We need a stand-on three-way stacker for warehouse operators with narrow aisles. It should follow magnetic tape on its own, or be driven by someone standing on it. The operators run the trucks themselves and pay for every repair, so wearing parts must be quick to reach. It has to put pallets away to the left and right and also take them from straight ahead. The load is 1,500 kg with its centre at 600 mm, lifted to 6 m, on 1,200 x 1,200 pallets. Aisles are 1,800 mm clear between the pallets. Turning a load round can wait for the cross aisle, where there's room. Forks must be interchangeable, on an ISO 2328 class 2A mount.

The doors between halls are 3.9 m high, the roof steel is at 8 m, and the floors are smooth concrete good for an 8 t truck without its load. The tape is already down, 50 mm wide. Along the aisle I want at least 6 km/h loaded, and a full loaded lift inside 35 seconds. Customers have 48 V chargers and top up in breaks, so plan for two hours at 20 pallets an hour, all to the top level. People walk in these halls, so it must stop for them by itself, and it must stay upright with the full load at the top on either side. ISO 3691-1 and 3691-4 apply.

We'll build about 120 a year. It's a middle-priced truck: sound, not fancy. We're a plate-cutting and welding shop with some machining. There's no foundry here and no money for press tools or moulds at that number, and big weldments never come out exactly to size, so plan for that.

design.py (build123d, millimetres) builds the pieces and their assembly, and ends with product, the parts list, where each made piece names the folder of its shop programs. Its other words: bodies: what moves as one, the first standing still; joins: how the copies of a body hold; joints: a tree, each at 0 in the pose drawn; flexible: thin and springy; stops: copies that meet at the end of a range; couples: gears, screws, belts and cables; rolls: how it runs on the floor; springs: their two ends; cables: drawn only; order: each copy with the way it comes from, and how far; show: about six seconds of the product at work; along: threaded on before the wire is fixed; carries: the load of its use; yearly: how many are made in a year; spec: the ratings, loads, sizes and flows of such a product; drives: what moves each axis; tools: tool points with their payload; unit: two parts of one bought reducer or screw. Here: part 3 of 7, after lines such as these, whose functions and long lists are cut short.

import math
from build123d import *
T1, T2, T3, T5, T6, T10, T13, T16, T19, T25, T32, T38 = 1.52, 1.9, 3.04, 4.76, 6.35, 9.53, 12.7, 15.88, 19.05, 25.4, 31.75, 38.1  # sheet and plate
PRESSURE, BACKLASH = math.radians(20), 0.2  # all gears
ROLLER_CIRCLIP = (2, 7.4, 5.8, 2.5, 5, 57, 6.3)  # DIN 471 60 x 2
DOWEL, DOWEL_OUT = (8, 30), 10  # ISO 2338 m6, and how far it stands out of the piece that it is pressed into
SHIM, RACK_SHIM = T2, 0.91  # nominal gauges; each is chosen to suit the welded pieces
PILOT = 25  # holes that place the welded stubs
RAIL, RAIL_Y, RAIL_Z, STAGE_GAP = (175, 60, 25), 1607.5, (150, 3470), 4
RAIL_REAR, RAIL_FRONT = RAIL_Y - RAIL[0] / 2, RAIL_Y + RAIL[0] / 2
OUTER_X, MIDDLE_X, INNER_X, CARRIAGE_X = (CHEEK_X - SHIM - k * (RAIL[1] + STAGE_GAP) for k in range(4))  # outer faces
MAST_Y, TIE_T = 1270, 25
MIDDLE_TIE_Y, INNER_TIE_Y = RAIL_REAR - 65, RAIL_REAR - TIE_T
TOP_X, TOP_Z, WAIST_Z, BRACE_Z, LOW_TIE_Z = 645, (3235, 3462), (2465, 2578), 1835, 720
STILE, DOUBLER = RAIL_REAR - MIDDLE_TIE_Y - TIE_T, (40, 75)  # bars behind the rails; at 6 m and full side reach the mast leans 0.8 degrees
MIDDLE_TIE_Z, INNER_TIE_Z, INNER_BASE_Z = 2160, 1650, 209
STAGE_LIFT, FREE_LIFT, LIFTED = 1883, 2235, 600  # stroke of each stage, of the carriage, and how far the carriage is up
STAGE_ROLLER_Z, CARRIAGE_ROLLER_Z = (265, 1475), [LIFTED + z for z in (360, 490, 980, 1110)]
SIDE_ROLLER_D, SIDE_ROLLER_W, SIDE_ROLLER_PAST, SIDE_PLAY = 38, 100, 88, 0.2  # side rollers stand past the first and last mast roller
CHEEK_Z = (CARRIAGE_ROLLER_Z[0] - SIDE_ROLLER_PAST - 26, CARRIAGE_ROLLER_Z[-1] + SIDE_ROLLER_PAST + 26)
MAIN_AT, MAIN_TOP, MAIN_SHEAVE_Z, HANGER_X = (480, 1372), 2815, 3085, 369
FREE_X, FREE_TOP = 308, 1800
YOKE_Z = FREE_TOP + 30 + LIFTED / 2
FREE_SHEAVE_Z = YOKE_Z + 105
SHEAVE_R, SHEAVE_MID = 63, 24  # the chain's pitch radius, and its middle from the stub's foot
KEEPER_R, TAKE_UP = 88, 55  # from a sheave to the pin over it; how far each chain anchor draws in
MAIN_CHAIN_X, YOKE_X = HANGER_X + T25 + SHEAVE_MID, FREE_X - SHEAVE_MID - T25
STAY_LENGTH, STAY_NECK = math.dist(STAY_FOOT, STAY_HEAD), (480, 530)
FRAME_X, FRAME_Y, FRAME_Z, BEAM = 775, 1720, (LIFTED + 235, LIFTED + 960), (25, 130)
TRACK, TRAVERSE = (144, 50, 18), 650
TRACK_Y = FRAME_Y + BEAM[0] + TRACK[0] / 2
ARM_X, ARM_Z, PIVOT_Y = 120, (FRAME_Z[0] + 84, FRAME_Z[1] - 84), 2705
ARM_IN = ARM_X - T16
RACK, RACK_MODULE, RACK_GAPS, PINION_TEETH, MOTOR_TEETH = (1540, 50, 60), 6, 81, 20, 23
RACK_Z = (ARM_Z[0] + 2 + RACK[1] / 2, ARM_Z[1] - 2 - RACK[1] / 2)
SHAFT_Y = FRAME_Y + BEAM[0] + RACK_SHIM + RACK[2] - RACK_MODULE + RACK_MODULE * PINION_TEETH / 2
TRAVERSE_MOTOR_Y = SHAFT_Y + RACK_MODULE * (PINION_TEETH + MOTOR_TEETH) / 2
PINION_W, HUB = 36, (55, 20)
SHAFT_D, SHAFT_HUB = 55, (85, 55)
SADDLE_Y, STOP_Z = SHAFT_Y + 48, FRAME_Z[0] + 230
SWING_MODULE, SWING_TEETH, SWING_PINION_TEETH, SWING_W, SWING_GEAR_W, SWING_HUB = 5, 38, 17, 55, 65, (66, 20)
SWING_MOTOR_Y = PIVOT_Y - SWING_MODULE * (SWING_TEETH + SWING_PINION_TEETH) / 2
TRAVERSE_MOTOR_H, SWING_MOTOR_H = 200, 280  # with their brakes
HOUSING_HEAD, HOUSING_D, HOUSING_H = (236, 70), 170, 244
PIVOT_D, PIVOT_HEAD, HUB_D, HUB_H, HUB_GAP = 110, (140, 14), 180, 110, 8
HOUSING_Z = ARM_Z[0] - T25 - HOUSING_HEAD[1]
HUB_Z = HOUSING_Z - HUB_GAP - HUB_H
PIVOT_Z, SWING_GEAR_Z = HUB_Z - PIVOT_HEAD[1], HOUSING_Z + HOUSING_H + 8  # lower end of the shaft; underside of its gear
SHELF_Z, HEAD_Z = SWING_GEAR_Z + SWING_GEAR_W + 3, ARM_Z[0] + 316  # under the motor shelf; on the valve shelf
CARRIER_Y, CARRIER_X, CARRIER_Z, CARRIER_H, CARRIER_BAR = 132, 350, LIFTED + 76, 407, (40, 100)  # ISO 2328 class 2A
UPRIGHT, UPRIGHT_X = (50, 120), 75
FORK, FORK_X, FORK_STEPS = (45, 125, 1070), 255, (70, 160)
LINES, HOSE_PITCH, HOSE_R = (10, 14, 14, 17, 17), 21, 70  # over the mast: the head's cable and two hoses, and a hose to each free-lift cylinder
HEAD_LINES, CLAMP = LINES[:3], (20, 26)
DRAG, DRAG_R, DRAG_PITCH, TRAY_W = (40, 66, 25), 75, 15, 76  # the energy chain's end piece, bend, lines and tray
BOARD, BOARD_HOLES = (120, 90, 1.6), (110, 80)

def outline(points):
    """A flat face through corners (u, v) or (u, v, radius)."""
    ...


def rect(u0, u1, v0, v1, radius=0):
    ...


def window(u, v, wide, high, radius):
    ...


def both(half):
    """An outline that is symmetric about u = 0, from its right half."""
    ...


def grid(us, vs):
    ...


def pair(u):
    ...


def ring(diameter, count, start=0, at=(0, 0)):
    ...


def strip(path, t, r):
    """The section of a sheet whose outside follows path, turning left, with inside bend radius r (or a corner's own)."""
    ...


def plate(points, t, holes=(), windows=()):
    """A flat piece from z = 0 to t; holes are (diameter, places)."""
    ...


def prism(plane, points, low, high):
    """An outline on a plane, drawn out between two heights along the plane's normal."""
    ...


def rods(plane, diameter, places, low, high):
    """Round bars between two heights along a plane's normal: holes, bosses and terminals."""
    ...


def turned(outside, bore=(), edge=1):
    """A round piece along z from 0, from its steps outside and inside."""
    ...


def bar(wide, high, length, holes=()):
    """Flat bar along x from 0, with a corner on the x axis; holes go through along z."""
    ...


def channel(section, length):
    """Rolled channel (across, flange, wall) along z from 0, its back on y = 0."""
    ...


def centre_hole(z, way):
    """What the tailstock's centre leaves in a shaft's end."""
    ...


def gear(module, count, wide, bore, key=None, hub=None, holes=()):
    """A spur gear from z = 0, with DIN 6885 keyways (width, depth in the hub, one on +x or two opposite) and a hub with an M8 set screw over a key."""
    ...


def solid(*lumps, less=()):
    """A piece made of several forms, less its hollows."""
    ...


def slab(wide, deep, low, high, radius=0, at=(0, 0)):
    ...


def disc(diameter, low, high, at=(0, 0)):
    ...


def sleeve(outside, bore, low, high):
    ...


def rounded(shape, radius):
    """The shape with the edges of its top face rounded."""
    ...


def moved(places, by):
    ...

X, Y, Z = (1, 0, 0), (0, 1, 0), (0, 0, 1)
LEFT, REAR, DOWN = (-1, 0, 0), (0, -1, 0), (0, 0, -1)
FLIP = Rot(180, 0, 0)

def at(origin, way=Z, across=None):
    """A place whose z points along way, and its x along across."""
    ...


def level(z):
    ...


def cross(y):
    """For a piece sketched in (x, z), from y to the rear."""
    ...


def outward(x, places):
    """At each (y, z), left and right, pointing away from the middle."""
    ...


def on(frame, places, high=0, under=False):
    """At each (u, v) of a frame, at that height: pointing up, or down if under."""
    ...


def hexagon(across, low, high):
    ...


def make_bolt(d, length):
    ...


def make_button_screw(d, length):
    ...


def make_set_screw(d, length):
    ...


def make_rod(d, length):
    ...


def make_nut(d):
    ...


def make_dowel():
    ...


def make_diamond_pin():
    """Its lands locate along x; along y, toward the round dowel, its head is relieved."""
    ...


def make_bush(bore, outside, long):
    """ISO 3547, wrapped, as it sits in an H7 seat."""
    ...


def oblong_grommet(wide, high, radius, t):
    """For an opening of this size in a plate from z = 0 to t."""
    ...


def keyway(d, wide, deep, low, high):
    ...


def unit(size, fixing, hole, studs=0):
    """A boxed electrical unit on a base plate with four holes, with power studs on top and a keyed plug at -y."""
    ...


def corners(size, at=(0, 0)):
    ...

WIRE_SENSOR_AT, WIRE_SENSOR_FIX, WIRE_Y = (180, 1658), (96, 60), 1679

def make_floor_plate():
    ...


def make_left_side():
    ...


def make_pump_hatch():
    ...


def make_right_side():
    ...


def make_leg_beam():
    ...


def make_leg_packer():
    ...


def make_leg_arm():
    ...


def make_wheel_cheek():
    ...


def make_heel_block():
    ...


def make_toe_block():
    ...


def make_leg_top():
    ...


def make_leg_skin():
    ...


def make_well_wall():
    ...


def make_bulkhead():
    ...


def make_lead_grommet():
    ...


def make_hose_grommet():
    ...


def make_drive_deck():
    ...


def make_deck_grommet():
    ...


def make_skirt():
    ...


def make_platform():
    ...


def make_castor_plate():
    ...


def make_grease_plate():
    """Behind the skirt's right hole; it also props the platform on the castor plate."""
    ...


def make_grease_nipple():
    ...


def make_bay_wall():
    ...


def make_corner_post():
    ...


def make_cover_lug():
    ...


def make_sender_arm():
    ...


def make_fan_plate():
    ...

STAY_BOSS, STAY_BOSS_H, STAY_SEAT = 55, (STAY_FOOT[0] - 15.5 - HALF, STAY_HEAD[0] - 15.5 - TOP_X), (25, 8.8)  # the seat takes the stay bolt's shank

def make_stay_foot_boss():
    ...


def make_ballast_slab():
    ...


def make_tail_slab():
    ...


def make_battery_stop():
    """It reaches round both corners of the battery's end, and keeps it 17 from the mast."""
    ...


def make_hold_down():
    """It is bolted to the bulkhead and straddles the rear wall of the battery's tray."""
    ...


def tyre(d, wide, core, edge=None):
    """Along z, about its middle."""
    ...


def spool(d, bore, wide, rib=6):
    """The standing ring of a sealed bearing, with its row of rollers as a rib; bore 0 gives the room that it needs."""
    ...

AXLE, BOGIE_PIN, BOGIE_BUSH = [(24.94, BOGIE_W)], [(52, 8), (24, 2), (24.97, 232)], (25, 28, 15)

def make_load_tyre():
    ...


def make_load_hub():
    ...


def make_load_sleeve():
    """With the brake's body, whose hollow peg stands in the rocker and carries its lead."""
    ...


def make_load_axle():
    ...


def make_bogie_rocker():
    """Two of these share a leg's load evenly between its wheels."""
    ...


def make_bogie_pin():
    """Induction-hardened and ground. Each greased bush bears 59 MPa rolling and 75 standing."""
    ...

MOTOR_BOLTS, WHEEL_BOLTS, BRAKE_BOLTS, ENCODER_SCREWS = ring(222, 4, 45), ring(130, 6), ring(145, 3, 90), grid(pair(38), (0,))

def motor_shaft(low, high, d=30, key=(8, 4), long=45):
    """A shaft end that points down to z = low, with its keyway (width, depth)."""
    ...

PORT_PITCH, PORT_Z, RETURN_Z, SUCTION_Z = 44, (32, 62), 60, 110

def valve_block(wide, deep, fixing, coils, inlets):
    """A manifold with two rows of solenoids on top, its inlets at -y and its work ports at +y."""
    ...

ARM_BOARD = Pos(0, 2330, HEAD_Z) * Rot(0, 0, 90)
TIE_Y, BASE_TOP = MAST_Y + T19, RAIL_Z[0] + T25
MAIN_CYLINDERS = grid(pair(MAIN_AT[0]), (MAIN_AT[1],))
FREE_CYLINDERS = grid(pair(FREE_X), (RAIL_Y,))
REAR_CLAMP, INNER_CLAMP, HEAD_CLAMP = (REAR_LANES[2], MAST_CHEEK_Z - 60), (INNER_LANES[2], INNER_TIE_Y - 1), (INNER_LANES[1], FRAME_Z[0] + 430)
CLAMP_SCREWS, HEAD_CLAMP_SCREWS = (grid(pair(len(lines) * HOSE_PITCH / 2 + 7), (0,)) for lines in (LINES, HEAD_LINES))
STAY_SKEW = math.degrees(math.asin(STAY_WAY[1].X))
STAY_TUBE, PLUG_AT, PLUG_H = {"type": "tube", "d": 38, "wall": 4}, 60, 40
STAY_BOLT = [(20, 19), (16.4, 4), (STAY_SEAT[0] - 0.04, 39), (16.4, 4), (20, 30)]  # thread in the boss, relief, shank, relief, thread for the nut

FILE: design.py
STAY_BOLT_IN = 15.5 + STAY_SEAT[1] + STAY_BOLT[0][1] + STAY_BOLT[1][1]  # from the middle of the eye


def make_stay_eye():
    """ISO 12240-4 series K, size 25."""
    ball = Rot(0, -STAY_SKEW, 0)
    return solid(rods(Plane.YZ, 60, [(0, 0)], -11, 11), ball * rods(Plane.YZ, 36, [(0, 0)], -15.5, 15.5)[0], disc(24, 24, 94), less=[ball * rods(Plane.YZ, STAY_SEAT[0], [(0, 0)], -20, 20)[0]])


def make_stay_bolt():
    return turned(STAY_BOLT)


def make_stay_plug():
    return solid(turned([(40, PLUG_H)]), less=[disc(24, 0, PLUG_H)])


def make_left_hand_plug():
    return make_stay_plug()


def stay_tube(length):
    return sleeve(STAY_TUBE["d"], STAY_TUBE["d"] - 2 * STAY_TUBE["wall"], 0, round(length, 1))


def make_stay_sleeve():
    """A turnbuckle, left-handed below and right-handed above, turned by a bar through its cross hole."""
    long = STAY_NECK[0] - PLUG_AT - 2 * PLUG_H
    return solid(stay_tube(long), less=[rods(Plane.YZ, 10, [(0, long / 2)], *pair(STAY_TUBE["d"]))])


def make_stay_tube():
    return stay_tube(STAY_LENGTH - STAY_NECK[1] - PLUG_AT - 2 * PLUG_H - 0.05)


# ---------------------------------------------------------------- middle and inner stages
CAP_Z = RAIL_Z[1]
MIDDLE_TIES = [(RAIL_Z[0] - 76, 155), (MIDDLE_TIE_Z, 160), (CAP_Z - 200, 200)]  # height and depth of each
ANCHOR_BOLTS = grid((345, 383), (RAIL_REAR - 16,))  # each side of the line from the chain anchor to the arm's heel


def middle_tie(k):
    return bar(TIE_T, MIDDLE_TIES[k][1], 2 * MIDDLE_X)


def make_middle_foot_tie():
    return middle_tie(0)


def make_middle_waist_tie():
    return middle_tie(1)


def make_middle_top_tie():
    return middle_tie(2)


def make_rail_stile():
    return bar(STILE, RAIL[1], RAIL_Z[1] - RAIL_Z[0])  # stiffens the outer and middle rails sideways


def make_stile_doubler():
    """Where the chain anchors' travel leaves no room for a tie."""
    return bar(*DOUBLER, MIDDLE_TIE_Z - sum(MIDDLE_TIES[0]))


def make_mast_cap():
    return plate(rect(*pair(TOP_X - 22), TIE_Y + 6, MIDDLE_TIE_Y + TIE_T, 15), T32, [(17.5, MAIN_CYLINDERS)])


def make_sheave_hanger():
    y = MAIN_AT[1]
    return plate([(y - 50, MAIN_SHEAVE_Z - 50, 45), (y + 50, MAIN_SHEAVE_Z - 50, 45), (MIDDLE_TIE_Y, CAP_Z - 200), (MIDDLE_TIE_Y, CAP_Z), (y - 50, CAP_Z)], T25, [(PILOT, [(y, MAIN_SHEAVE_Z)])])


def make_inner_tie():
    return bar(TIE_T, 100, 2 * INNER_X)


def make_inner_brace():
    return bar(TIE_T, 140, 2 * INNER_X)


def make_inner_base():
    """It reaches into both channels and is welded to their webs and flanges."""
    tip, web, rear, front = INNER_X - RAIL[1] - 0.5, INNER_X - RAIL[2], RAIL_REAR + RAIL[2] + 0.5, RAIL_FRONT - RAIL[2] - 0.5
    shape = both([(INNER_X, INNER_TIE_Y - 10), (INNER_X, RAIL_REAR), (tip, RAIL_REAR), (tip, rear), (web, rear), (web, front)])
    return plate(shape, T25, [(17.5, FREE_CYLINDERS), (17.5, [(way * x, y) for way in pair(1) for x, y in ANCHOR_BOLTS]), (6, moved(CLAMP_SCREWS, INNER_CLAMP))])


def make_anchor_arm():
    """A main chain pulls it up with 16 kN at rated load, which puts 18 kN on each bolt of 163."""
    y, heel = MAIN_AT[1] + SHEAVE_R, RAIL_REAR + 48
    shape = [(280, heel, 10), (280, INNER_TIE_Y - 20, 20), (MAIN_CHAIN_X - 40, y - 30, 20), (MAIN_CHAIN_X + 24, y - 30, 28), (MAIN_CHAIN_X + 24, RAIL_REAR - 4, 10), (402, RAIL_REAR - 4, 20), (350, RAIL_REAR + 18, 20), (350, heel, 10)]
    return plate(shape, T32, [(16, ANCHOR_BOLTS), (17, [(MAIN_CHAIN_X, y)])])


def make_cylinder_fork():
    shape = [(FREE_X - 47, RAIL_REAR), (FREE_X + 47, RAIL_REAR), (FREE_X + 47, RAIL_Y + 25), (FREE_X + 35.5, RAIL_Y + 25), (FREE_X + 35.5, RAIL_Y - 35.5, 35), (FREE_X - 35.5, RAIL_Y - 35.5, 35), (FREE_X - 35.5, RAIL_Y + 25), (FREE_X - 47, RAIL_Y + 25)]
    return plate(shape, T25, [(17, [(FREE_X, RAIL_Y - SHEAVE_R)])])


# ---------------------------------------------------------------- cylinders
def barrel(outside, bore, rod, long, floor, stroke):
    """Hollow from floor up for the stroke and the piston, with a gland on top and a port at the foot."""
    return solid(disc(outside, 0, long), rods(Plane.XZ, 18, [(0, 60)], 0, outside / 2 - 1), less=[disc(bore, floor, floor + stroke + 60), disc(rod + 0.1, floor, long), disc(16, 0, 36)])


def ram(bore, rod, long):
    """From the piston's underside."""
    return [disc(bore - 0.1, 0, 60), disc(rod, 60, long)]


MAIN_FLOOR, FREE_FLOOR = MAIN_TOP - 130 - STAGE_LIFT, FREE_TOP - 130 - FREE_LIFT / 2
FREE_FOOT = INNER_BASE_Z + T25
MAIN_RAM, FREE_RAM = CAP_Z - MAIN_FLOOR, YOKE_Z - FREE_FLOOR - LIFTED / 2


def make_main_barrel():
    return barrel(73, 63, 50, MAIN_TOP - BASE_TOP, MAIN_FLOOR - BASE_TOP, STAGE_LIFT)


def make_main_ram():
    return solid(ram(63, 50, MAIN_RAM), less=[disc(16, MAIN_RAM - 40, MAIN_RAM)])


def make_free_barrel():
    return barrel(70, 63, 50, FREE_TOP - FREE_FOOT, FREE_FLOOR - FREE_FOOT, FREE_LIFT / 2)


def make_free_ram():
    """Its spigot carries the yoke, which a screw from the front holds and clocks."""
    return solid(ram(63, 50, FREE_RAM), disc(PILOT - 0.06, FREE_RAM, FREE_RAM + 18), less=[rods(Plane.XZ, 8, [(0, FREE_RAM + T19 / 2)], -PILOT, PILOT)])


def make_yoke_base():
    return solid(plate(rect(-SHEAVE_MID, 30, -40, 40), T19, [(PILOT, [(0, 0)])]), less=[rods(Plane.XZ, 9, [(0, T19 / 2)], -40, 0)])

def make_yoke_cheek():
    return plate([(RAIL_Y - 45, YOKE_Z), (RAIL_Y + 45, YOKE_Z), (RAIL_Y + 45, FREE_SHEAVE_Z + KEEPER_R + 14, 40), (RAIL_Y - 45, FREE_SHEAVE_Z + KEEPER_R + 14, 40)], T25, [(PILOT, [(RAIL_Y, FREE_SHEAVE_Z)])])


# ---------------------------------------------------------------- rollers, sheaves and chain anchors
SHEAVE_BEARING, SHEAVE_GAP = (50, 90, 30.2), 3  # 3210-2RS; from a sheave to its hanger
SHEAVE_SEAT = [(82, SHEAVE_MID - SHEAVE_GAP - SHEAVE_BEARING[2] / 2), (SHEAVE_BEARING[1] - 0.03, SHEAVE_BEARING[2])]
STUB = [(PILOT - 0.1, 10), (60, SHEAVE_MID - SHEAVE_BEARING[2] / 2), (50.01, SHEAVE_BEARING[2]), (47, 2.15), (50.01, 4.5)]
ROLLER_STUB = [(PILOT - 0.1, 8), (70, 10), (60.01, 20), (ROLLER_CIRCLIP[5], 2.15), (60.01, 4.5)]
# ISO 4347 LH1244 is 30.8 over its pins and asks for 32.3 between the flanges. The shoulder lies behind the bearing, so that a sheave can't come off.
CHAIN_SHEAVE = ([(136, 4), (108, 34), (136, 4)], [SHEAVE_SEAT[0], (SHEAVE_SEAT[1][0], SHEAVE_SEAT[0][1] + SHEAVE_SEAT[1][1])])
ROLLERS = [*outward(MIDDLE_X, grid((RAIL_Y,), STAGE_ROLLER_Z)), *outward(INNER_X, grid((RAIL_Y,), STAGE_ROLLER_Z)), *outward(CARRIAGE_X, grid((RAIL_Y,), CARRIAGE_ROLLER_Z))]
CHAIN_SHEAVES = outward(HANGER_X + T25, [(MAIN_AT[1], MAIN_SHEAVE_Z)]) + outward(YOKE_X + T25, [(RAIL_Y, FREE_SHEAVE_Z)])
HOSE_SHEAVES = [at((-HANGER_X, MAIN_AT[1], MAIN_SHEAVE_Z), X), at((-YOKE_X, RAIL_Y, FREE_SHEAVE_Z), X)]
SHEAVES = CHAIN_SHEAVES + HOSE_SHEAVES
SIDE_AXIS, SIDE_PIN, SIDE_BUSH = RAIL[1] + STAGE_GAP - RAIL[2] - SIDE_PLAY - SIDE_ROLLER_D / 2, (20, 120), (20, 23, 20)  # from the back of a rail or cheek
SIDE_PIN_D, SIDE_PIN_HOLE = SIDE_PIN[0] + 0.015, SIDE_PIN[0] - 0.02  # m6, pressed into holes that are reamed undersize
SIDE_ROLLER = ([(SIDE_ROLLER_D, SIDE_ROLLER_W)], [SIDE_BUSH[1:], (22, SIDE_ROLLER_W - 2 * SIDE_BUSH[2]), SIDE_BUSH[1:]], 0.6)
SIDE_ROLLERS = [
    at((way * (x + SIDE_AXIS), RAIL_Y, z), Y, (way, 0, 0))
    for x, heights in ((MIDDLE_X, STAGE_ROLLER_Z), (INNER_X, STAGE_ROLLER_Z), (CARRIAGE_X, CARRIAGE_ROLLER_Z))
    for way in pair(1)
    for z in (heights[0] - SIDE_ROLLER_PAST, heights[-1] + SIDE_ROLLER_PAST)
]


def make_roller_stub():
    """The weld-on bolt of a combined bearing. Its small side roller, set by an eccentric, only helps the wide one next to it."""
    return solid(level(-ROLLER_STUB[0][1]) * turned(ROLLER_STUB, edge=0.6), rods(Plane.YZ, SIDE_ROLLER_D, [(0, SIDE_AXIS)], -20, 20))


def make_side_roller():
    """Turned in steps of 0.2 to suit the welded rails. At full side reach it bears at most 20 kN on a stage and 29 on the carriage: 620 and 760 MPa of contact."""
    return turned(*SIDE_ROLLER)


def make_side_lug():
    return plate([(-SIDE_AXIS, -20), (16, -20, 12), (16, 20, 12), (-SIDE_AXIS, 20)], T10, [(SIDE_PIN_HOLE, [(0, 0)])])


def make_side_pin():
    return turned([(SIDE_PIN_D, SIDE_PIN[1])])


def make_roller_inner_ring():
    return solid(level(20) * spool(80, 60, 20))


def make_sheave_stub():
    return turned(STUB)


def make_bearing_inner_ring():
    return solid(level(SHEAVE_MID) * spool(64, *SHEAVE_BEARING[::2]))


def make_mast_roller():
    return solid(level(21) * tyre(124.6, 31, 60, 1.5), less=[level(20) * spool(80, 0, 20), disc(96, 0, 10.5), disc(96, 29.5, 40)])  # sold in steps of 0.5 to suit the rails


def make_sheave_outer_ring():
    _, d, wide = SHEAVE_BEARING
    return solid(level(SHEAVE_MID) * solid(disc(d, *pair(wide / 2)), less=[spool(64, 0, wide), disc(76, -wide / 2, 1 - wide / 2), disc(76, wide / 2 - 1, wide / 2)]))


def make_chain_sheave():
    return turned(*CHAIN_SHEAVE)


def hose_sheave_steps(lines):
    """A groove for each line."""
    rim = (2 * HOSE_R + 16, 3)
    return [rim] + [(2 * HOSE_R - max(LINES), HOSE_PITCH - rim[1]), rim] * len(lines), [*SHEAVE_SEAT, (104, len(lines) * HOSE_PITCH + rim[1] - sum(long for _, long in SHEAVE_SEAT))]


def make_hose_sheave():
    return turned(*hose_sheave_steps(LINES))


def make_free_hose_sheave():
    return turned(*hose_sheave_steps(HEAD_LINES))


def make_chain_keeper():
    return solid(disc(12, 0, 2 * SHEAVE_MID - 3))


def make_hose_keeper():
    return solid(disc(12, 0, len(LINES) * HOSE_PITCH + 5))


LUG_Z, ANCHOR_HEAD, ANCHOR_TAIL = FRAME_Z[0] + 195, TAKE_UP + 15, 55  # both ends together take up 3% of the longer chain
ANCHOR_SEATS = [(MAIN_CHAIN_X, MAIN_AT[1] - SHEAVE_R, WAIST_Z[0], T19), (MAIN_CHAIN_X, MAIN_AT[1] + SHEAVE_R, INNER_BASE_Z + T25, T32), (FREE_X, RAIL_Y - SHEAVE_R, INNER_TIE_Z + 30, T25), (FREE_X, RAIL_Y + SHEAVE_R, LUG_Z, T25)]
ANCHORS = [(way * x, y, z, t) for x, y, z, t in ANCHOR_SEATS for way in pair(1)]
CHAIN_ENDS, CHAIN_D = [(x, y, z + t + ANCHOR_HEAD + 28) for x, y, z, t in ANCHORS], 16
# A slack-chain switch leans on each chain 100 above an anchor: on the outer mast for the main chains, on the carriage for the free ones.
CHAIN_SWITCH, PLUNGER_OUT, PLUNGER_TRAVEL = (46, 18, 30), 8, (-2, 3)  # from the plunger's tip to the case; its travel from where the taut chain holds it
CHAIN_SWITCHES = [at((x, y - way * CHAIN_D / 2, z + 100), (0, way, 0), DOWN) for ends, way in ((CHAIN_ENDS[:2], 1), (CHAIN_ENDS[6:], -1)) for x, y, z in ends]
SWITCH_BACK, SWITCH_LUG_W = FRAME_Y - CHAIN_SWITCHES[2].position.Y, 32
CHAIN_SWITCH_FIX = grid(pair(16.5), (SWITCH_LUG_W / 2 - SWITCH_BACK,))
SWITCH_SEATS = [at((place * level(SWITCH_LUG_W / 2 - SWITCH_BACK)).position, way, DOWN) * level(-CHAIN_SWITCH[1] / 2) for place, way in zip(CHAIN_SWITCHES, (X, LEFT) * 2)]  # they face the middle
SWITCH_SCREWS = [(u, 0) for u, _ in CHAIN_SWITCH_FIX]


def make_chain_anchor():
    return solid(disc(16, -ANCHOR_TAIL, ANCHOR_HEAD), slab(30, 20, ANCHOR_HEAD, ANCHOR_HEAD + 48, 3), less=[slab(18, 20, ANCHOR_HEAD + 20, ANCHOR_HEAD + 48)])


def make_chain_switch():
    """Its plunger points along z, and its lead leaves at +x."""
    long, wide, deep = CHAIN_SWITCH
    hollows = [disc(7.1, -20, 0), disc(10.1, -22 + PLUNGER_TRAVEL[0], -18 + PLUNGER_TRAVEL[1]), rods(Plane.XZ, 4.3, CHAIN_SWITCH_FIX, -wide, wide)]
    return solid(slab(long, wide, -PLUNGER_OUT - deep, -PLUNGER_OUT, 2), rods(Plane.YZ, 12, [(0, -PLUNGER_OUT - deep / 2)], long / 2, long / 2 + 10), less=hollows)


def make_switch_plunger():
    return solid(rounded(disc(18, -3, 0), 1), disc(7, -18, -3), disc(10, -22, -18))


def make_switch_lug():
    return plate(rect(-CHAIN_SWITCH[0] / 2 - 3, CHAIN_SWITCHES[0].position.Z - WAIST_Z[1], *pair(SWITCH_LUG_W / 2)), T6, [(4, SWITCH_SCREWS)])


def line_clamp(lines, screws):
    deep, high = CLAMP
    bores = [rods(Plane.XZ, d, [((k - len(lines) // 2) * HOSE_PITCH, high / 2)], -deep, deep) for k, d in enumerate(lines)]
    return solid(slab(2 * screws[1][0] + 16, deep, 0, high, 3), less=[*bores, rods(Plane.XY, 6.6, screws, 0, high)])  # two halves


def make_hose_clamp():
    return line_clamp(LINES, CLAMP_SCREWS)


def make_head_clamp():
    return line_clamp(HEAD_LINES, HEAD_CLAMP_SCREWS)


CLAMPS = [at((REAR_CLAMP[0], TIE_Y, REAR_CLAMP[1]), Y), Pos(*INNER_CLAMP, INNER_BASE_Z + T25)]


def make_height_sensor():
    return solid(unit((114, 84, 100), WIRE_SENSOR_FIX, 6.6), disc(16, 100, 120, (0, WIRE_Y - WIRE_SENSOR_AT[1])))


# ================================================================ carriage and traverse frame
RACK_SCREW_X, RACK_DOWEL_X = [0] + [way * x for way in pair(1) for x in (140, 270, 335, 620, 690)], pair(70)  # clear of rails, cheeks, chains and hoses, so that a rack comes off with the carriage in the mast
END_BOLTS = grid((FRAME_Y + BEAM[0] / 2,), [z + way * k for z, way in zip(FRAME_Z, (1, -1)) for k in (25, 70)])
BUFFER_AT = (FRAME_Y + 55, STOP_Z)
CHEEK_TOE = (120, 20)  # how far a cheek reaches over the frame, and its height at the end
CHEEK_RELIEF = 8  # clears the upper beam's edge, and the weld fills it
FRAME_MID = sum(FRAME_Z) / 2
UPSIDE_DOWN = level(FRAME_MID) * Rot(0, 180, 0) * level(-FRAME_MID)  # the upper half of the frame mirrors the lower
FRAME_FACE = FRAME_Y + BEAM[0]
DRAG_Y, DRAG_Z = FRAME_Y + T19 + T5 + TRAY_W / 2, (HEAD_Z + PORT_Z[1] - 2 * DRAG_R, HEAD_Z + PORT_Z[1])  # the middle of the energy chain's two runs
DRAG_ENDS, DRAG_SCREWS = [Pos(0, DRAG_Y, z - DRAG[2] / 2) for z in DRAG_Z], grid((0,), pair(27))
LINE_WAY = (-195, DRAG_Z[0] + 20, 130, 80, 25)
SPLITTER, SPLITTER_AT = (56, 22, 22), (-72, DRAG_PITCH + 3.5)  # in the head's cable, on the tray; it takes the carriage's two slack-chain switches
SPLITTER_FIX, SPLITTER_SOCKETS = grid(pair(22), (6,)), grid(pair(9), (0,))


def make_carriage_cheek():
    """It reaches over the upper beam and track, which hold it upright against the upper side roller."""
    (low, high), rear, front, toe = CHEEK_Z, RAIL_Y - 65, RAIL_Y + 70, FRAME_Y + CHEEK_TOE[0]
    shape = [(rear, low, 5), (FRAME_Y, low), (FRAME_Y, FRAME_Z[1]), (toe, FRAME_Z[1]), (toe, FRAME_Z[1] + CHEEK_TOE[1]), (front, high, 5), (rear, high, 5)]
    return plate(shape, T38, [(PILOT, grid((RAIL_Y,), CARRIAGE_ROLLER_Z)), (CHEEK_RELIEF, [(FRAME_Y, FRAME_Z[1])])])


def make_carriage_plate():
    return plate(rect(*pair(CARRIAGE_X + 15), FRAME_Z[0] + BEAM[1], FRAME_Z[1] - BEAM[1]), T19, [(6, moved(HEAD_CLAMP_SCREWS, HEAD_CLAMP))], [window(*LINE_WAY)])


def make_line_grommet():
    return oblong_grommet(*LINE_WAY[2:], T19)


def make_chain_tray():
    half = TRAY_W / 2 + T5
    trough = prism(Plane.YZ, strip([(-half, 30), (-half, -T5), (half, -T5), (half, 30)], T5, 5), SPLITTER_AT[0] - SPLITTER[0] / 2 - 4, TRAVERSE + DRAG[0])
    return solid(trough, less=[rods(Plane.XY, 5, DRAG_SCREWS, -T5, 0), rods(Plane.XY, 4, moved(SPLITTER_FIX, SPLITTER_AT), -T5, 0)])


def make_head_splitter():
    long, wide, high = SPLITTER
    return solid(rounded(slab(long, wide, 0, high, 3), 1), rods(Plane.XY, 10, SPLITTER_SOCKETS, high, high + 10), less=[rods(Plane.XY, 4.5, SPLITTER_FIX, 0, high)])


def make_chain_end():
    long, wide, high = DRAG
    bores = [rods(Plane.YZ, d, [((1 - k) * DRAG_PITCH, high / 2)], -long, long) for k, d in enumerate(HEAD_LINES)]
    return solid(slab(long, wide, 0, high, 3), less=[*bores, rods(Plane.XY, 5.5, DRAG_SCREWS, 0, high)])


def make_wire_lug():
    x = WIRE_SENSOR_AT[0]
    return plate([(x - 15, WIRE_Y - 9, 6), (x + 15, WIRE_Y - 9, 6), (x + 15, FRAME_Y), (x - 15, FRAME_Y)], T6, [(5, [(x, WIRE_Y)])])  # the height sensor's wire hooks in here


def make_chain_lug():
    y = RAIL_Y + SHEAVE_R
    return plate([(FREE_X - 32, y - 22, 15), (CARRIAGE_X - T38, y - 22), (CARRIAGE_X - T38, FRAME_Y), (FREE_X - 32, FRAME_Y)], T25, [(17, [(FREE_X, y)])])


def make_frame_beam():
    ends = [rods(Plane.YZ, 12, [(y - FRAME_Y, z - FRAME_Z[0]) for y, z in END_BOLTS[:2]], x, x + 34) for x in (0, 2 * FRAME_X - 34)]
    holes = [rods(Plane.XZ, d, [(FRAME_X + x, RACK_Z[0] - FRAME_Z[0]) for x in row], -BEAM[0], 0) for d, row in ((13.5, RACK_SCREW_X), (DOWEL[0], RACK_DOWEL_X))]
    return solid(bar(*BEAM, 2 * FRAME_X), less=ends + holes)


def make_track():
    return channel(TRACK, 2 * FRAME_X)  # hot-rolled like the mast rails, with an even wall


def make_frame_end():
    front = FRAME_FACE + TRACK[0]
    shape = [(FRAME_Y - 8, FRAME_Z[0]), (front, FRAME_Z[0]), (front, FRAME_Z[0] + 70), (front - 60, FRAME_Z[0] + 150), (front - 60, FRAME_Z[1] - 150), (front, FRAME_Z[1] - 70), (front, FRAME_Z[1]), (FRAME_Y - 8, FRAME_Z[1])]
    return plate(shape, T16, [(13.5, END_BOLTS), (8, [BUFFER_AT])])


def make_buffer():
    return solid(disc(40, -40, 0), disc(8, 0, 23))


def make_rack_shim():
    return plate(window(0, 0, RACK[0], 36, 4), RACK_SHIM, [(13.5, grid([*RACK_SCREW_X, *RACK_DOWEL_X], (0,)))])


def make_rack():
    """With the forks sideways the two racks bear the load's moment, 27 kN each. Shims set the backlash, and dowels keep their teeth in line."""
    long, wide, high = RACK
    step, flank = math.pi * RACK_MODULE, math.tan(PRESSURE)
    floor, top = step / 4 + BACKLASH / 2 - 1.25 * RACK_MODULE * flank, step / 4 + BACKLASH / 2 + RACK_MODULE * flank
    root = high - 2.25 * RACK_MODULE
    gaps = [(x + u, *rest) for x in [(RACK_GAPS // 2 - k) * step for k in range(RACK_GAPS)] for u, *rest in both([(top, high), (floor, root, 0.6)])]
    with BuildPart() as piece:
        with BuildSketch(Plane.XZ):
            add(outline([(-long / 2, 0), (long / 2, 0), (long / 2, high), *gaps, (-long / 2, high)]))
        extrude(amount=wide / 2, both=True)
        add(rods(Plane.XY, 12, grid(RACK_SCREW_X, (0,)), 0, 25) + rods(Plane.XY, DOWEL[0], grid(RACK_DOWEL_X, (0,)), 0, DOWEL_OUT + 6), mode=Mode.SUBTRACT)
    return piece.part


# ================================================================ arm
PIVOT = Pos(0, PIVOT_Y, 0)
STUD_X, STUD_D, HANGER_Y, HEAD_ROLLER_D, LUG_R = 66, 40, FRAME_FACE + TRACK[0] + 2, 72, 35
STUDS, HEAD_ROLLER_Z = grid(pair(STUD_X), (TRACK_Y,)), FRAME_Z[1] + HEAD_ROLLER_D / 2 + 0.05
TRACK_ROLLERS = on(level(ARM_Z[0] - T32), STUDS, 0, True) + on(level(ARM_Z[1] + T32), STUDS)
HEAD_ROLLERS = on(cross(HANGER_Y), grid(pair(ARM_X - LUG_R), (HEAD_ROLLER_Z,)))
SHAFT_BEARING = (100, 31)
SEAT = ((0, SHAFT_Y), SHAFT_BEARING[0] - 0.03, 30, 92)  # for bearing BS2-2211: centre, diameter, depth, and the bore below it
SEAT_SCREWS = grid(pair(100), (FRAME_FACE + 27, TRAVERSE_MOTOR_Y + 30))  # they hold the plate on the mill
MOTOR_FIX, SWING_FIX = grid(pair(53), (0,)), ring(160, 4, 45)
ARM_SEAM = TRAVERSE_MOTOR_Y + 52  # floor and top are butt-welded to the shaft plates here
LID_HOLE, HATCH_SCREWS = (0, 2120, 100, 56, 18), grid(pair(104), (2075, 2385, 2695))
HATCH = both([(90, ARM_SEAM + 16, 25), (90, PIVOT_Y + 90, 85)])  # it lays the pivot open from above
NOSE_SCREWS = grid((PIVOT_Y - 35,), (ARM_Z[0] + 60, FRAME_MID + 80, ARM_Z[1] - 60))
LEDGE, LEDGE_Y, LEDGE_X = (40, 30, 130), PIVOT_Y - 155, 80
SHELF_BOLTS, SHELF_DOWELS = grid(pair(LEDGE_X), (LEDGE_Y - 48, LEDGE_Y + 48)), grid(pair(LEDGE_X), (LEDGE_Y,))
HOUSING_BOLTS, HOUSING_FIT = ring(204, 6, 30), HOUSING_D + 0.2
WEB_Z, WEB_BACK, WEB_SCREWS = HOUSING_Z + HOUSING_H - 8 - T38, -150, grid(pair(80), (-105,)) + [(0, 102)]
HEAD_VALVE_AT, HEAD_VALVE_FIX, MODULE_SCREWS = (0, 2130), corners((126, 70)), grid(pair(68), (0,))
ARM_PLAN = [(-ARM_X, ARM_SEAM), (ARM_X, ARM_SEAM), (ARM_X, PIVOT_Y + ARM_X, 110), (-ARM_X, PIVOT_Y + ARM_X, 110)]


def make_shaft_plate():
    """The upper one carries the traverse motor; in the lower one the motor's holes drain the arm."""
    centre, d, deep, bore = SEAT
    holes = [(STUD_D, STUDS), (bore, [centre]), (83, [(0, TRAVERSE_MOTOR_Y)]), (12, moved(MOTOR_FIX, (0, TRAVERSE_MOTOR_Y))), (6.6, SEAT_SCREWS)]
    return solid(plate(rect(*pair(ARM_X), FRAME_FACE + 14, ARM_SEAM), T32, holes), less=[disc(d, T32 - deep, T32, centre)])


def make_arm_floor():
    return plate(ARM_PLAN, T25, [(HOUSING_FIT, [(0, PIVOT_Y)]), (12, moved(HOUSING_BOLTS, (0, PIVOT_Y))), (40, [(0, 2450)])])


def make_arm_top():
    return plate(ARM_PLAN, T25, [(6, HATCH_SCREWS)], [HATCH])


def make_roller_lug():
    foot = ARM_Z[1] + T32 - HEAD_ROLLER_Z
    return plate([(-LUG_R, foot), (LUG_R, foot), (LUG_R, LUG_R, LUG_R - 1), (-LUG_R, LUG_R, LUG_R - 1)], T25, [(24, [(0, 0)])])  # reamed H7 for the stud of a NUKR 72


def make_arm_side():
    return plate(rect(SHAFT_Y, PIVOT_Y, *ARM_Z), T16, [(6, NOSE_SCREWS)])


def make_saddle():
    return plate(rect(*pair(ARM_IN), ARM_Z[0] + 70, ARM_Z[1] - 70), T25, windows=[window(-20, DRAG_Z[1] + 20, 130, 62, 10)])


def make_stop_lug():
    half = FRAME_X - 40 - TRAVERSE
    return plate(both([(34, SHAFT_Y + 34, 26), (34, FRAME_FACE + 12), (half, FRAME_FACE + 12), (half, SADDLE_Y)])[::-1], T19)


def make_chain_driver():
    """It reaches from the saddle round the pinion shaft, and carries the energy chain's moving end."""
    rear, front, right = DRAG_Y - DRAG[1] / 2 - 2, DRAG_Y + DRAG[1] / 2 + 2, DRAG[0] / 2
    return plate([(-100, rear, 20), (right, rear), (right, front), (-48, front, 10), (-48, SADDLE_Y), (-100, SADDLE_Y)], T6, [(5, moved(DRAG_SCREWS, (0, DRAG_Y)))])


def make_valve_shelf():
    board = [tuple(place.position)[:2] for place in on(ARM_BOARD, corners(BOARD_HOLES))]
    return plate(rect(*pair(ARM_IN), 2060, 2420), T13, [(10, moved(HEAD_VALVE_FIX, HEAD_VALVE_AT)), (3, board), (4, moved(MODULE_SCREWS, tuple(ARM_BOARD.position)))])


PIVOT_BEARING, UPPER_BEARING, SEAL = (PIVOT_D, 170, 29, 38), (90, 140, 24, 32), (130, 15)  # 32022 and 32018: bore, outside, cup, whole; the seal's bore and room
HOUSING = ([HOUSING_HEAD, (HOUSING_D, HOUSING_H - HOUSING_HEAD[1])], [(PIVOT_BEARING[1] - 0.06, SEAL[1] + PIVOT_BEARING[3]), (150, 5), (126, 162), (UPPER_BEARING[1] - 0.06, UPPER_BEARING[2])])


def make_pivot_housing():
    """It is bolted into the welded arm from below, so that no weld pulls its seats."""
    return solid(turned(*HOUSING), less=[rods(Plane.XY, 13.5, HOUSING_BOLTS, 0, HOUSING_HEAD[1])])


def make_housing_web():
    """It is welded in on a mandrel through the floor's bore, and holds the housing's upper end."""
    nose = ARM_X - 2
    return plate(both([(ARM_IN, WEB_BACK), (ARM_IN, 2), (nose, 2), (nose, nose, 108)]), T38, [(HOUSING_FIT, [(0, 0)]), (6.6, WEB_SCREWS)])


def make_nose_rib():
    return plate(rect(*pair(ARM_IN), ARM_Z[0], WEB_Z), T19)


def make_shelf_ledge():
    wide, high, long = LEDGE
    return bar(wide, high, long, [(d, [(long / 2 + y - LEDGE_Y, ARM_IN - x) for x, y in places if x > 0]) for d, places in ((10, SHELF_BOLTS), (DOWEL[0], SHELF_DOWELS))])


def make_nose_cover():
    x = ARM_X + T3
    cover = prism(Plane.XY, strip([(x, PIVOT_Y - 60), (x, PIVOT_Y + x), (-x, PIVOT_Y + x), (-x, PIVOT_Y - 60)], T3, 110), ARM_Z[0] - 20, ARM_Z[1] + 20)
    return solid(cover, less=[rods(Plane.YZ, 6.6, NOSE_SCREWS, -x, x)])


def make_arm_lid():
    return plate(both([(ARM_X - 3, ARM_SEAM + 2, 15), (ARM_X - 3, PIVOT_Y + ARM_X - 3, 107)]), T3, [(6.6, HATCH_SCREWS)], [window(*LID_HOLE)])


def make_lid_grommet():
    return oblong_grommet(*LID_HOLE[2:], T3)


# ---------------------------------------------------------------- traverse drive
def make_track_stud():
    """The axial roller in its end stands just clear of the track's web, and keeps the arm from lifting."""
    reach = ARM_Z[0] - FRAME_Z[0] - T32 - TRACK[2] - 0.6
    return solid(disc(STUD_D + 0.06, -31, 0), disc(52, 0, 28), level(17) * spool(64, 10, 22), rods(Plane.XZ, 24, [(0, reach - 12)], -8, 8))


def make_track_roller():
    return solid(level(17.5) * tyre(107.6, 31, 40, 1.5), less=[level(17) * spool(64, 0, 22), disc(76, 0, 6.5), disc(76, 27.5, 34)])


def make_head_stud():
    """The arm hangs on these two, which run on the back of the upper track."""
    return solid(disc(24, -49.4, -T25), disc(23.98, -T25, 0), disc(44, 0, 0.6), level(15.1) * spool(44, 10, 29), disc(12, 0, 30.6))


def make_head_roller():
    return solid(level(15.1) * tyre(HEAD_ROLLER_D, 29, 40), less=[level(15.1) * spool(44, 0, 29)])


SHAFT_Z = (RACK_Z[0] - RACK[1] / 2, RACK_Z[1] + RACK[1] / 2)  # the pinions' outer faces
SHAFT_BEARING_Z = [z - SEAT[2] + SHAFT_BEARING[1] / 2 for z in (ARM_Z[0], ARM_Z[1] + T32)]
SHAFT_FOOT, SHAFT_KEY, SHAFT_KEY_DEEP, SHAFT_KEY_Z = ARM_Z[0] - SEAT[2], (16, 10, 100), 6, (RACK[1] + SHAFT_HUB[1]) / 2
SHAFT = [(SHAFT_D + 0.04, round(ARM_Z[1] + T32 - SHAFT_FOOT))]
SHAFT_KEYWAYS = [(SHAFT_D, SHAFT_KEY[0], SHAFT_KEY_DEEP, z - SHAFT_FOOT - SHAFT_KEY[2] / 2, z - SHAFT_FOOT + SHAFT_KEY[2] / 2) for z in (SHAFT_Z[0] + SHAFT_KEY_Z, SHAFT_Z[1] - SHAFT_KEY_Z)]
RACK_PINIONS = [at((0, SHAFT_Y, SHAFT_Z[0]), Z, REAR), at((0, SHAFT_Y, SHAFT_Z[1]), DOWN, REAR)]
MOTOR_PINION = at((0, TRAVERSE_MOTOR_Y, SHAFT_Z[1]), DOWN, Y)
RACK_PINION, TRAVERSE_PINION = (RACK_MODULE, PINION_TEETH, RACK[1], SHAFT_D + 0.06, (SHAFT_KEY[0], 4.3, 2), SHAFT_HUB), (RACK_MODULE, MOTOR_TEETH, PINION_W, 32, (10, 3.3, 1), HUB)
TRAVERSE_MOTOR = Pos(0, TRAVERSE_MOTOR_Y, ARM_Z[1] + T32)
PINION_SHAFT, CROSS_PIN = at((0, SHAFT_Y, SHAFT_FOOT), Z, REAR), (8, 80)
CROSS_HOLE = Rot(0, 0, 60) * at((0, 0, SHAFT_Z[1] - RACK[1] - SHAFT_HUB[1] - CROSS_PIN[0] / 2 - SHAFT_FOOT), X)  # under the upper pinion's hub, away from the keyways
END_WASHER, END_THREAD = MOTOR_PINION * level(PINION_W + HUB[1]), (8, 20)
TRAVERSE_SHAFT_END = END_WASHER.position.Z - TRAVERSE_MOTOR.position.Z


def make_pinion_shaft():
    """It passes 1,620 N m from rack to rack, by two keys in each pinion, and is ground to press into both bearings."""
    slots = [Rot(0, 0, turn) * keyway(*slot) for slot in SHAFT_KEYWAYS for turn in (0, 180)]
    return solid(disc(SHAFT[0][0], 0, SHAFT[0][1]), less=[slots, CROSS_HOLE * disc(CROSS_PIN[0], *pair(SHAFT_D))])


def make_cross_pin():
    """The upper pinion stands on it."""
    return sleeve(CROSS_PIN[0], CROSS_PIN[0] - 3, *pair(CROSS_PIN[1] / 2))


def make_end_washer():
    """It carries the pinion on the traverse motor's shaft."""
    return sleeve(48, END_THREAD[0] + 1, 0, T5)


def make_rack_pinion():
    return gear(*RACK_PINION)


def make_traverse_pinion():
    return gear(*TRAVERSE_PINION)


def make_shaft_outer_ring():
    return solid(disc(SHAFT_BEARING[0], *pair(SHAFT_BEARING[1] / 2)), less=[spool(72, 0, SHAFT_BEARING[1])])


def make_shaft_inner_ring():
    return spool(72, SHAFT_D, SHAFT_BEARING[1])


def make_shaft_washer():
    return sleeve(68, SHAFT_D + 0.1, 0, 1)


def orbital_motor(flange, fixing, spigot, body, high, shaft):
    """With its two ports, holding valves and encoder plug at +y. Pressure at either port lifts its spring brake."""
    return solid(flange, disc(spigot, -6, 0), rounded(slab(body, body, 16, high, body / 3), 6), slab(56, 20, high - 75, high - 10, 3, (0, body / 2 + 6)), less=[rods(Plane.XY, 13.5, fixing, 0, 16), disc(shaft + 0.1, -6, 30), disc(56.1, 20, high - 30)])


def orbital_shaft(reach, high, *end):
    return solid(motor_shaft(-reach, 21, *end), disc(56, 20.05, high - 30.1))


def make_traverse_motor():
    return orbital_motor(slab(132, 88, 0, 16, 40), MOTOR_FIX, 82.5, 84, TRAVERSE_MOTOR_H, TRAVERSE_PINION[3])


def make_traverse_motor_shaft():
    return solid(orbital_shaft(-TRAVERSE_SHAFT_END, TRAVERSE_MOTOR_H, TRAVERSE_PINION[3], (10, 5)), less=[disc(END_THREAD[0], TRAVERSE_SHAFT_END, TRAVERSE_SHAFT_END + END_THREAD[1])])


def make_head_valve():
    return valve_block(152, 100, HEAD_VALVE_FIX, 2, pair(PORT_PITCH / 2))


def make_module_cover():
    wide, deep = BOARD[1] + 16, BOARD[0] + 16
    hollows = [slab(wide - 5, deep - 5, 0, 45.5, 4), rods(Plane.XY, 4.5, MODULE_SCREWS, 0, 48), prism(Plane.XZ, window(0, 0, 70, 64, 6), *pair(deep))]
    posts = [prism(Plane.XY, window(x * 0.9, 0, 24, 18, 4), 0, 48) for x, _ in MODULE_SCREWS]
    return solid(slab(wide, deep, 0, 48, 6), posts, less=hollows)


# ---------------------------------------------------------------- swing
PIVOT_SHAFT = [PIVOT_HEAD, (PIVOT_D + 0.08, HUB_H), (PIVOT_D - 0.04, 61), (108, 143), (89.96, 119), (77, 4), (80, 17)]  # head, hub seat, lower cone, shank, upper cone and gear, relief, thread
HUB_KEY_Z, GEAR_KEY_Z = HUB_Z + 45, SWING_GEAR_Z + 31
PIVOT_KEYWAYS = [(d, wide, deep, z - PIVOT_Z - long / 2, z - PIVOT_Z + long / 2) for d, wide, deep, z, long in ((PIVOT_D, 28, 10, HUB_KEY_Z, 70), (90, 25, 9, GEAR_KEY_Z, 56))]
PIVOT_TOP = PIVOT_Z + sum(long for _, long in PIVOT_SHAFT)
PIVOT_THREAD = (80, 2, PIVOT_TOP - PIVOT_Z - 19.2, PIVOT_TOP - PIVOT_Z)
LOWER_SEAT, UPPER_SEAT = PIVOT * level(HOUSING_Z + SEAL[1] + PIVOT_BEARING[3]) * FLIP, PIVOT * level(SWING_GEAR_Z - UPPER_BEARING[3])
SWING_GEAR, SWING_PINION = (SWING_MODULE, SWING_TEETH, SWING_GEAR_W, 90.04, (25, 5.4, 1)), (SWING_MODULE, SWING_PINION_TEETH, SWING_W, 40, (12, 3.3, 1), SWING_HUB)
SWING_PINION_AT = at((0, SWING_MOTOR_Y, SWING_GEAR_Z + SWING_GEAR_W), DOWN, Y)  # its teeth close under the motor
ENCODER_PLATE_SCREWS = grid(pair(70), (0,))
SWING_MOTOR = Pos(0, SWING_MOTOR_Y, SHELF_Z + T19)


def make_pivot_shaft():
    """From bar that is sold quenched and tempered. The carrier stands on its head, and it has no shoulder between hub and bearing, where it bears 104 MPa."""
    return solid(turned(PIVOT_SHAFT), less=[[keyway(*slot) for slot in PIVOT_KEYWAYS], centre_hole(PIVOT_TOP - PIVOT_Z, -1)])


def taper_cup(bore, d, cup, whole):
    return solid(disc(d, 0, cup), less=[Solid.make_cone(d / 2 - 13, d / 2 - 6, cup)])


def taper_cone(bore, d, cup, whole):
    return solid(Solid.make_cone(d / 2 - 13.05, d / 2 - 6.05, cup), disc(bore + 24, cup, whole), less=[disc(bore, 0, whole), disc(d, 0, 1)])


def make_pivot_cup():
    return taper_cup(*PIVOT_BEARING)


def make_pivot_cone():
    return taper_cone(*PIVOT_BEARING)


def make_upper_cup():
    return taper_cup(*UPPER_BEARING)


def make_upper_cone():
    return taper_cone(*UPPER_BEARING)


SEAL_COLLAR = ([(SEAL[0], HUB_GAP + SEAL[1])], [(PIVOT_D + 0.02, HUB_GAP + SEAL[1])])


def make_seal_collar():
    return turned(*SEAL_COLLAR)


def make_pivot_seal():
    return solid(sleeve(PIVOT_BEARING[1], PIVOT_BEARING[1] - 6, 0, 12), sleeve(PIVOT_BEARING[1] - 4, SEAL[0], 0, 3))


def make_swing_gear():
    return gear(*SWING_GEAR)

def make_lock_nut():
    return solid(sleeve(105, 80, 0, 15), less=[slab(8, 8, 0, 15, at=spot) for spot in ring(105, 4)])


def make_swing_magnet():
    return sleeve(20, 6, 0, 20)


def make_swing_pinion():
    return gear(*SWING_PINION)


def make_motor_shelf():
    """It lies on two ledges, 2 clear of each side, and is dowelled once the mesh is set."""
    half = ARM_IN - 2
    holes = [(125.4, [(0, SWING_MOTOR_Y)]), (12, moved(SWING_FIX, (0, SWING_MOTOR_Y))), (110, [(0, PIVOT_Y)]), (6, moved(ENCODER_PLATE_SCREWS, (0, PIVOT_Y))), (11, SHELF_BOLTS), (DOWEL[0], SHELF_DOWELS)]
    return plate(both([(half, PIVOT_Y - 228), (half, PIVOT_Y + 78, 65)]), T19, holes)


def make_swing_motor():
    return orbital_motor(slab(140, 140, 0, 16, 10), SWING_FIX, 125, 116, SWING_MOTOR_H, SWING_PINION[3])


def make_swing_motor_shaft():
    return orbital_shaft(SHELF_Z + T19 - SWING_GEAR_Z - SWING_GEAR_W + SWING_W + SWING_HUB[1], SWING_MOTOR_H, SWING_PINION[3], (12, 5), 70)


def make_encoder_plate():
    return plate(window(0, 0, 164, 64, 12), T6, [(32, [(0, 0)]), (4, ENCODER_SCREWS), (6.6, ENCODER_PLATE_SCREWS)])  # it comes off to reach the lock nut


# ---------------------------------------------------------------- fork carrier
CARRIER_HUB, HUB_KEYWAY = ([(HUB_D, HUB_H)], [(PIVOT_D, HUB_H)]), (28, PIVOT_D / 2 + 6.4)
CARRIER_TOP, LIP = CARRIER_Z + CARRIER_H, (16, 13)
LIP_SLOPE = LIP[1] * math.tan(math.radians(20))
NOTCH, NOTCH_X = (16, 12), sorted(x for step in (*FORK_STEPS, FORK_X) for x in pair(step))  # ISO 2328, for the forks' latch pins: 265 to 635 over the forks
FORK_STOPS = grid(pair(CARRIER_X - 20), (CARRIER_BAR[1] / 2,))  # screws whose heads keep the forks on the bars, as ISO 3691-1 asks
CARRIER_BARS = [PIVOT * Pos(0, CARRIER_Y + UPRIGHT[0], z) * Rot(0, turn, 0) for z, turn in ((CARRIER_Z + CARRIER_BAR[1], 180), (CARRIER_TOP - CARRIER_BAR[1], 0))]
FORK_POCKET, FORK_BORE = (8.1, 40), 6  # for the tip sensor and its lead
FORK_WAY = [Vector(0, 0, FORK[0] / 2), Vector(0, FORK[0] + FORK[2] - FORK_POCKET[1], FORK[0] - 8)]  # deep-drilled along the middle of the blade, from the heel to the pocket
FORK_LEAD = at(FORK_WAY[0], tuple(FORK_WAY[1] - FORK_WAY[0]))


def make_carrier_hub():
    """Its bore is ground after the lugs are welded on, and shrunk on the pivot shaft."""
    return solid(turned(*CARRIER_HUB), less=[prism(Plane.XY, rect(0, HUB_KEYWAY[1], *pair(HUB_KEYWAY[0] / 2)), 0, HUB_H)])


def make_carrier_lug():
    return plate(both([(120, -120, 110), (UPRIGHT_X + UPRIGHT[1] / 2 + 8, CARRIER_Y)]), T25, [(HUB_D + 0.4, [(0, 0)])])


def make_carrier_upright():
    return bar(*UPRIGHT, CARRIER_H - 50)  # 77 MPa at the upper lug with the rated load


def carrier_section():
    """Across y and z from the bar's rear inner corner, with the ISO 2328 lip at its front."""
    deep, high = CARRIER_BAR
    return [(0, 0), (deep, 0), (deep, high), (deep - LIP[0], high), (deep - LIP[0] - LIP_SLOPE, high - LIP[1]), (0, high - LIP[1])]


def make_carrier_bar():
    deep, high = CARRIER_BAR
    notches = [slab(NOTCH[0], 2 * deep, high - NOTCH[1], high, at=(x, 0)) for x in NOTCH_X]
    return solid(prism(Plane.YZ, carrier_section(), *pair(CARRIER_X)), less=[notches, rods(Plane.XZ, 12, FORK_STOPS, -deep, 32 - deep)])


def make_fork():
    """From the back of the shank and the underside of the blade."""
    t, wide, long = FORK
    low, top, deep = CARRIER_Z - LIFTED - 0.25, CARRIER_TOP - LIFTED, CARRIER_BAR[0]
    blade = [(0, 0, 30), (550, 0), (t + long, t - 16), (t + long, t), (t, t, 22), (t, top + 25, 15), (-deep, top + 25), (-deep, top - LIP[1]), (-LIP[0] - LIP_SLOPE - 0.3, top - LIP[1]), (-LIP[0] - 0.3, top), (0, top)]
    hook = [(0, low), (-LIP[0] - 0.5, low), (-LIP[0] - LIP_SLOPE - 0.5, low + LIP[1]), (-deep, low + LIP[1]), (-deep, low - 25), (0, low - 40)]
    plan = [(-wide / 2, -deep), (wide / 2, -deep), (wide / 2, long - 40), (wide / 2 - 22, t + long, 12), (22 - wide / 2, t + long, 12), (-wide / 2, long - 40)]
    with BuildPart() as piece:
        add([prism(Plane.YZ, shape, *pair(wide / 2)) for shape in (blade, hook)])
        add(prism(Plane.XY, plan, 0, top + 25), mode=Mode.INTERSECT)
        add([disc(20, top, top + 25, (0, -LIP[0] / 2)), *rods(Plane.XZ, FORK_POCKET[0], [(0, FORK_WAY[1].Z)], -t - long, -FORK_WAY[1].Y)], mode=Mode.SUBTRACT)
        add(FORK_LEAD * disc(FORK_BORE, -1, math.dist(*FORK_WAY) + 1), mode=Mode.SUBTRACT)
    return piece.part


def make_fork_pin():
    """From the top of the fork's hook."""
    return solid(hexagon(24, 0, 8), disc(10, 8, 14), rounded(disc(30, 14, 32), 5), disc(20, -22, 0), disc(NOTCH[0] - 0.4, -35, -22))


def make_fork_sensor():
    return solid(disc(8, 2, 40))


if __name__ == "__main__":
    floor_plate = make_floor_plate()
    left_side = make_left_side()
    pump_hatch = make_pump_hatch()
    button_screw_6x16 = make_button_screw(6, 16)
    right_side = make_right_side()
    leg_beam = make_leg_beam()
    leg_packer = make_leg_packer()
    leg_arm = make_leg_arm()
    wheel_cheek = make_wheel_cheek()
    heel_block = make_heel_block()
    toe_block = make_toe_block()
    leg_top = make_leg_top()
    leg_skin = make_leg_skin()
    well_wall = make_well_wall()
    bulkhead = make_bulkhead()
    lead_grommet = make_lead_grommet()
    hose_grommet = make_hose_grommet()
    drive_deck = make_drive_deck()
    dowel = make_dowel()
    diamond_pin = make_diamond_pin()
    deck_grommet = make_deck_grommet()
    skirt = make_skirt()
    platform = make_platform()
    castor_plate = make_castor_plate()
    grease_plate = make_grease_plate()
    grease_nipple = make_grease_nipple()
    bay_wall = make_bay_wall()
    corner_post = make_corner_post()
    cover_lug = make_cover_lug()
    sender_arm = make_sender_arm()
    fan_plate = make_fan_plate()
    stay_foot_boss = make_stay_foot_boss()
    ballast_slab = make_ballast_slab()
    tail_slab = make_tail_slab()
    battery_stop = make_battery_stop()
    hold_down = make_hold_down()
    bolt_10x50 = make_bolt(10, 50)
    rod_20x135 = make_rod(20, 135)
    rod_20x360 = make_rod(20, 360)
    nut_20 = make_nut(20)
    load_tyre = make_load_tyre()
    load_hub = make_load_hub()
    load_sleeve = make_load_sleeve()
    load_axle = make_load_axle()
    bogie_rocker = make_bogie_rocker()
    set_screw_8x10 = make_set_screw(8, 10)
    bogie_pin = make_bogie_pin()
    bogie_bush = make_bush(*BOGIE_BUSH)
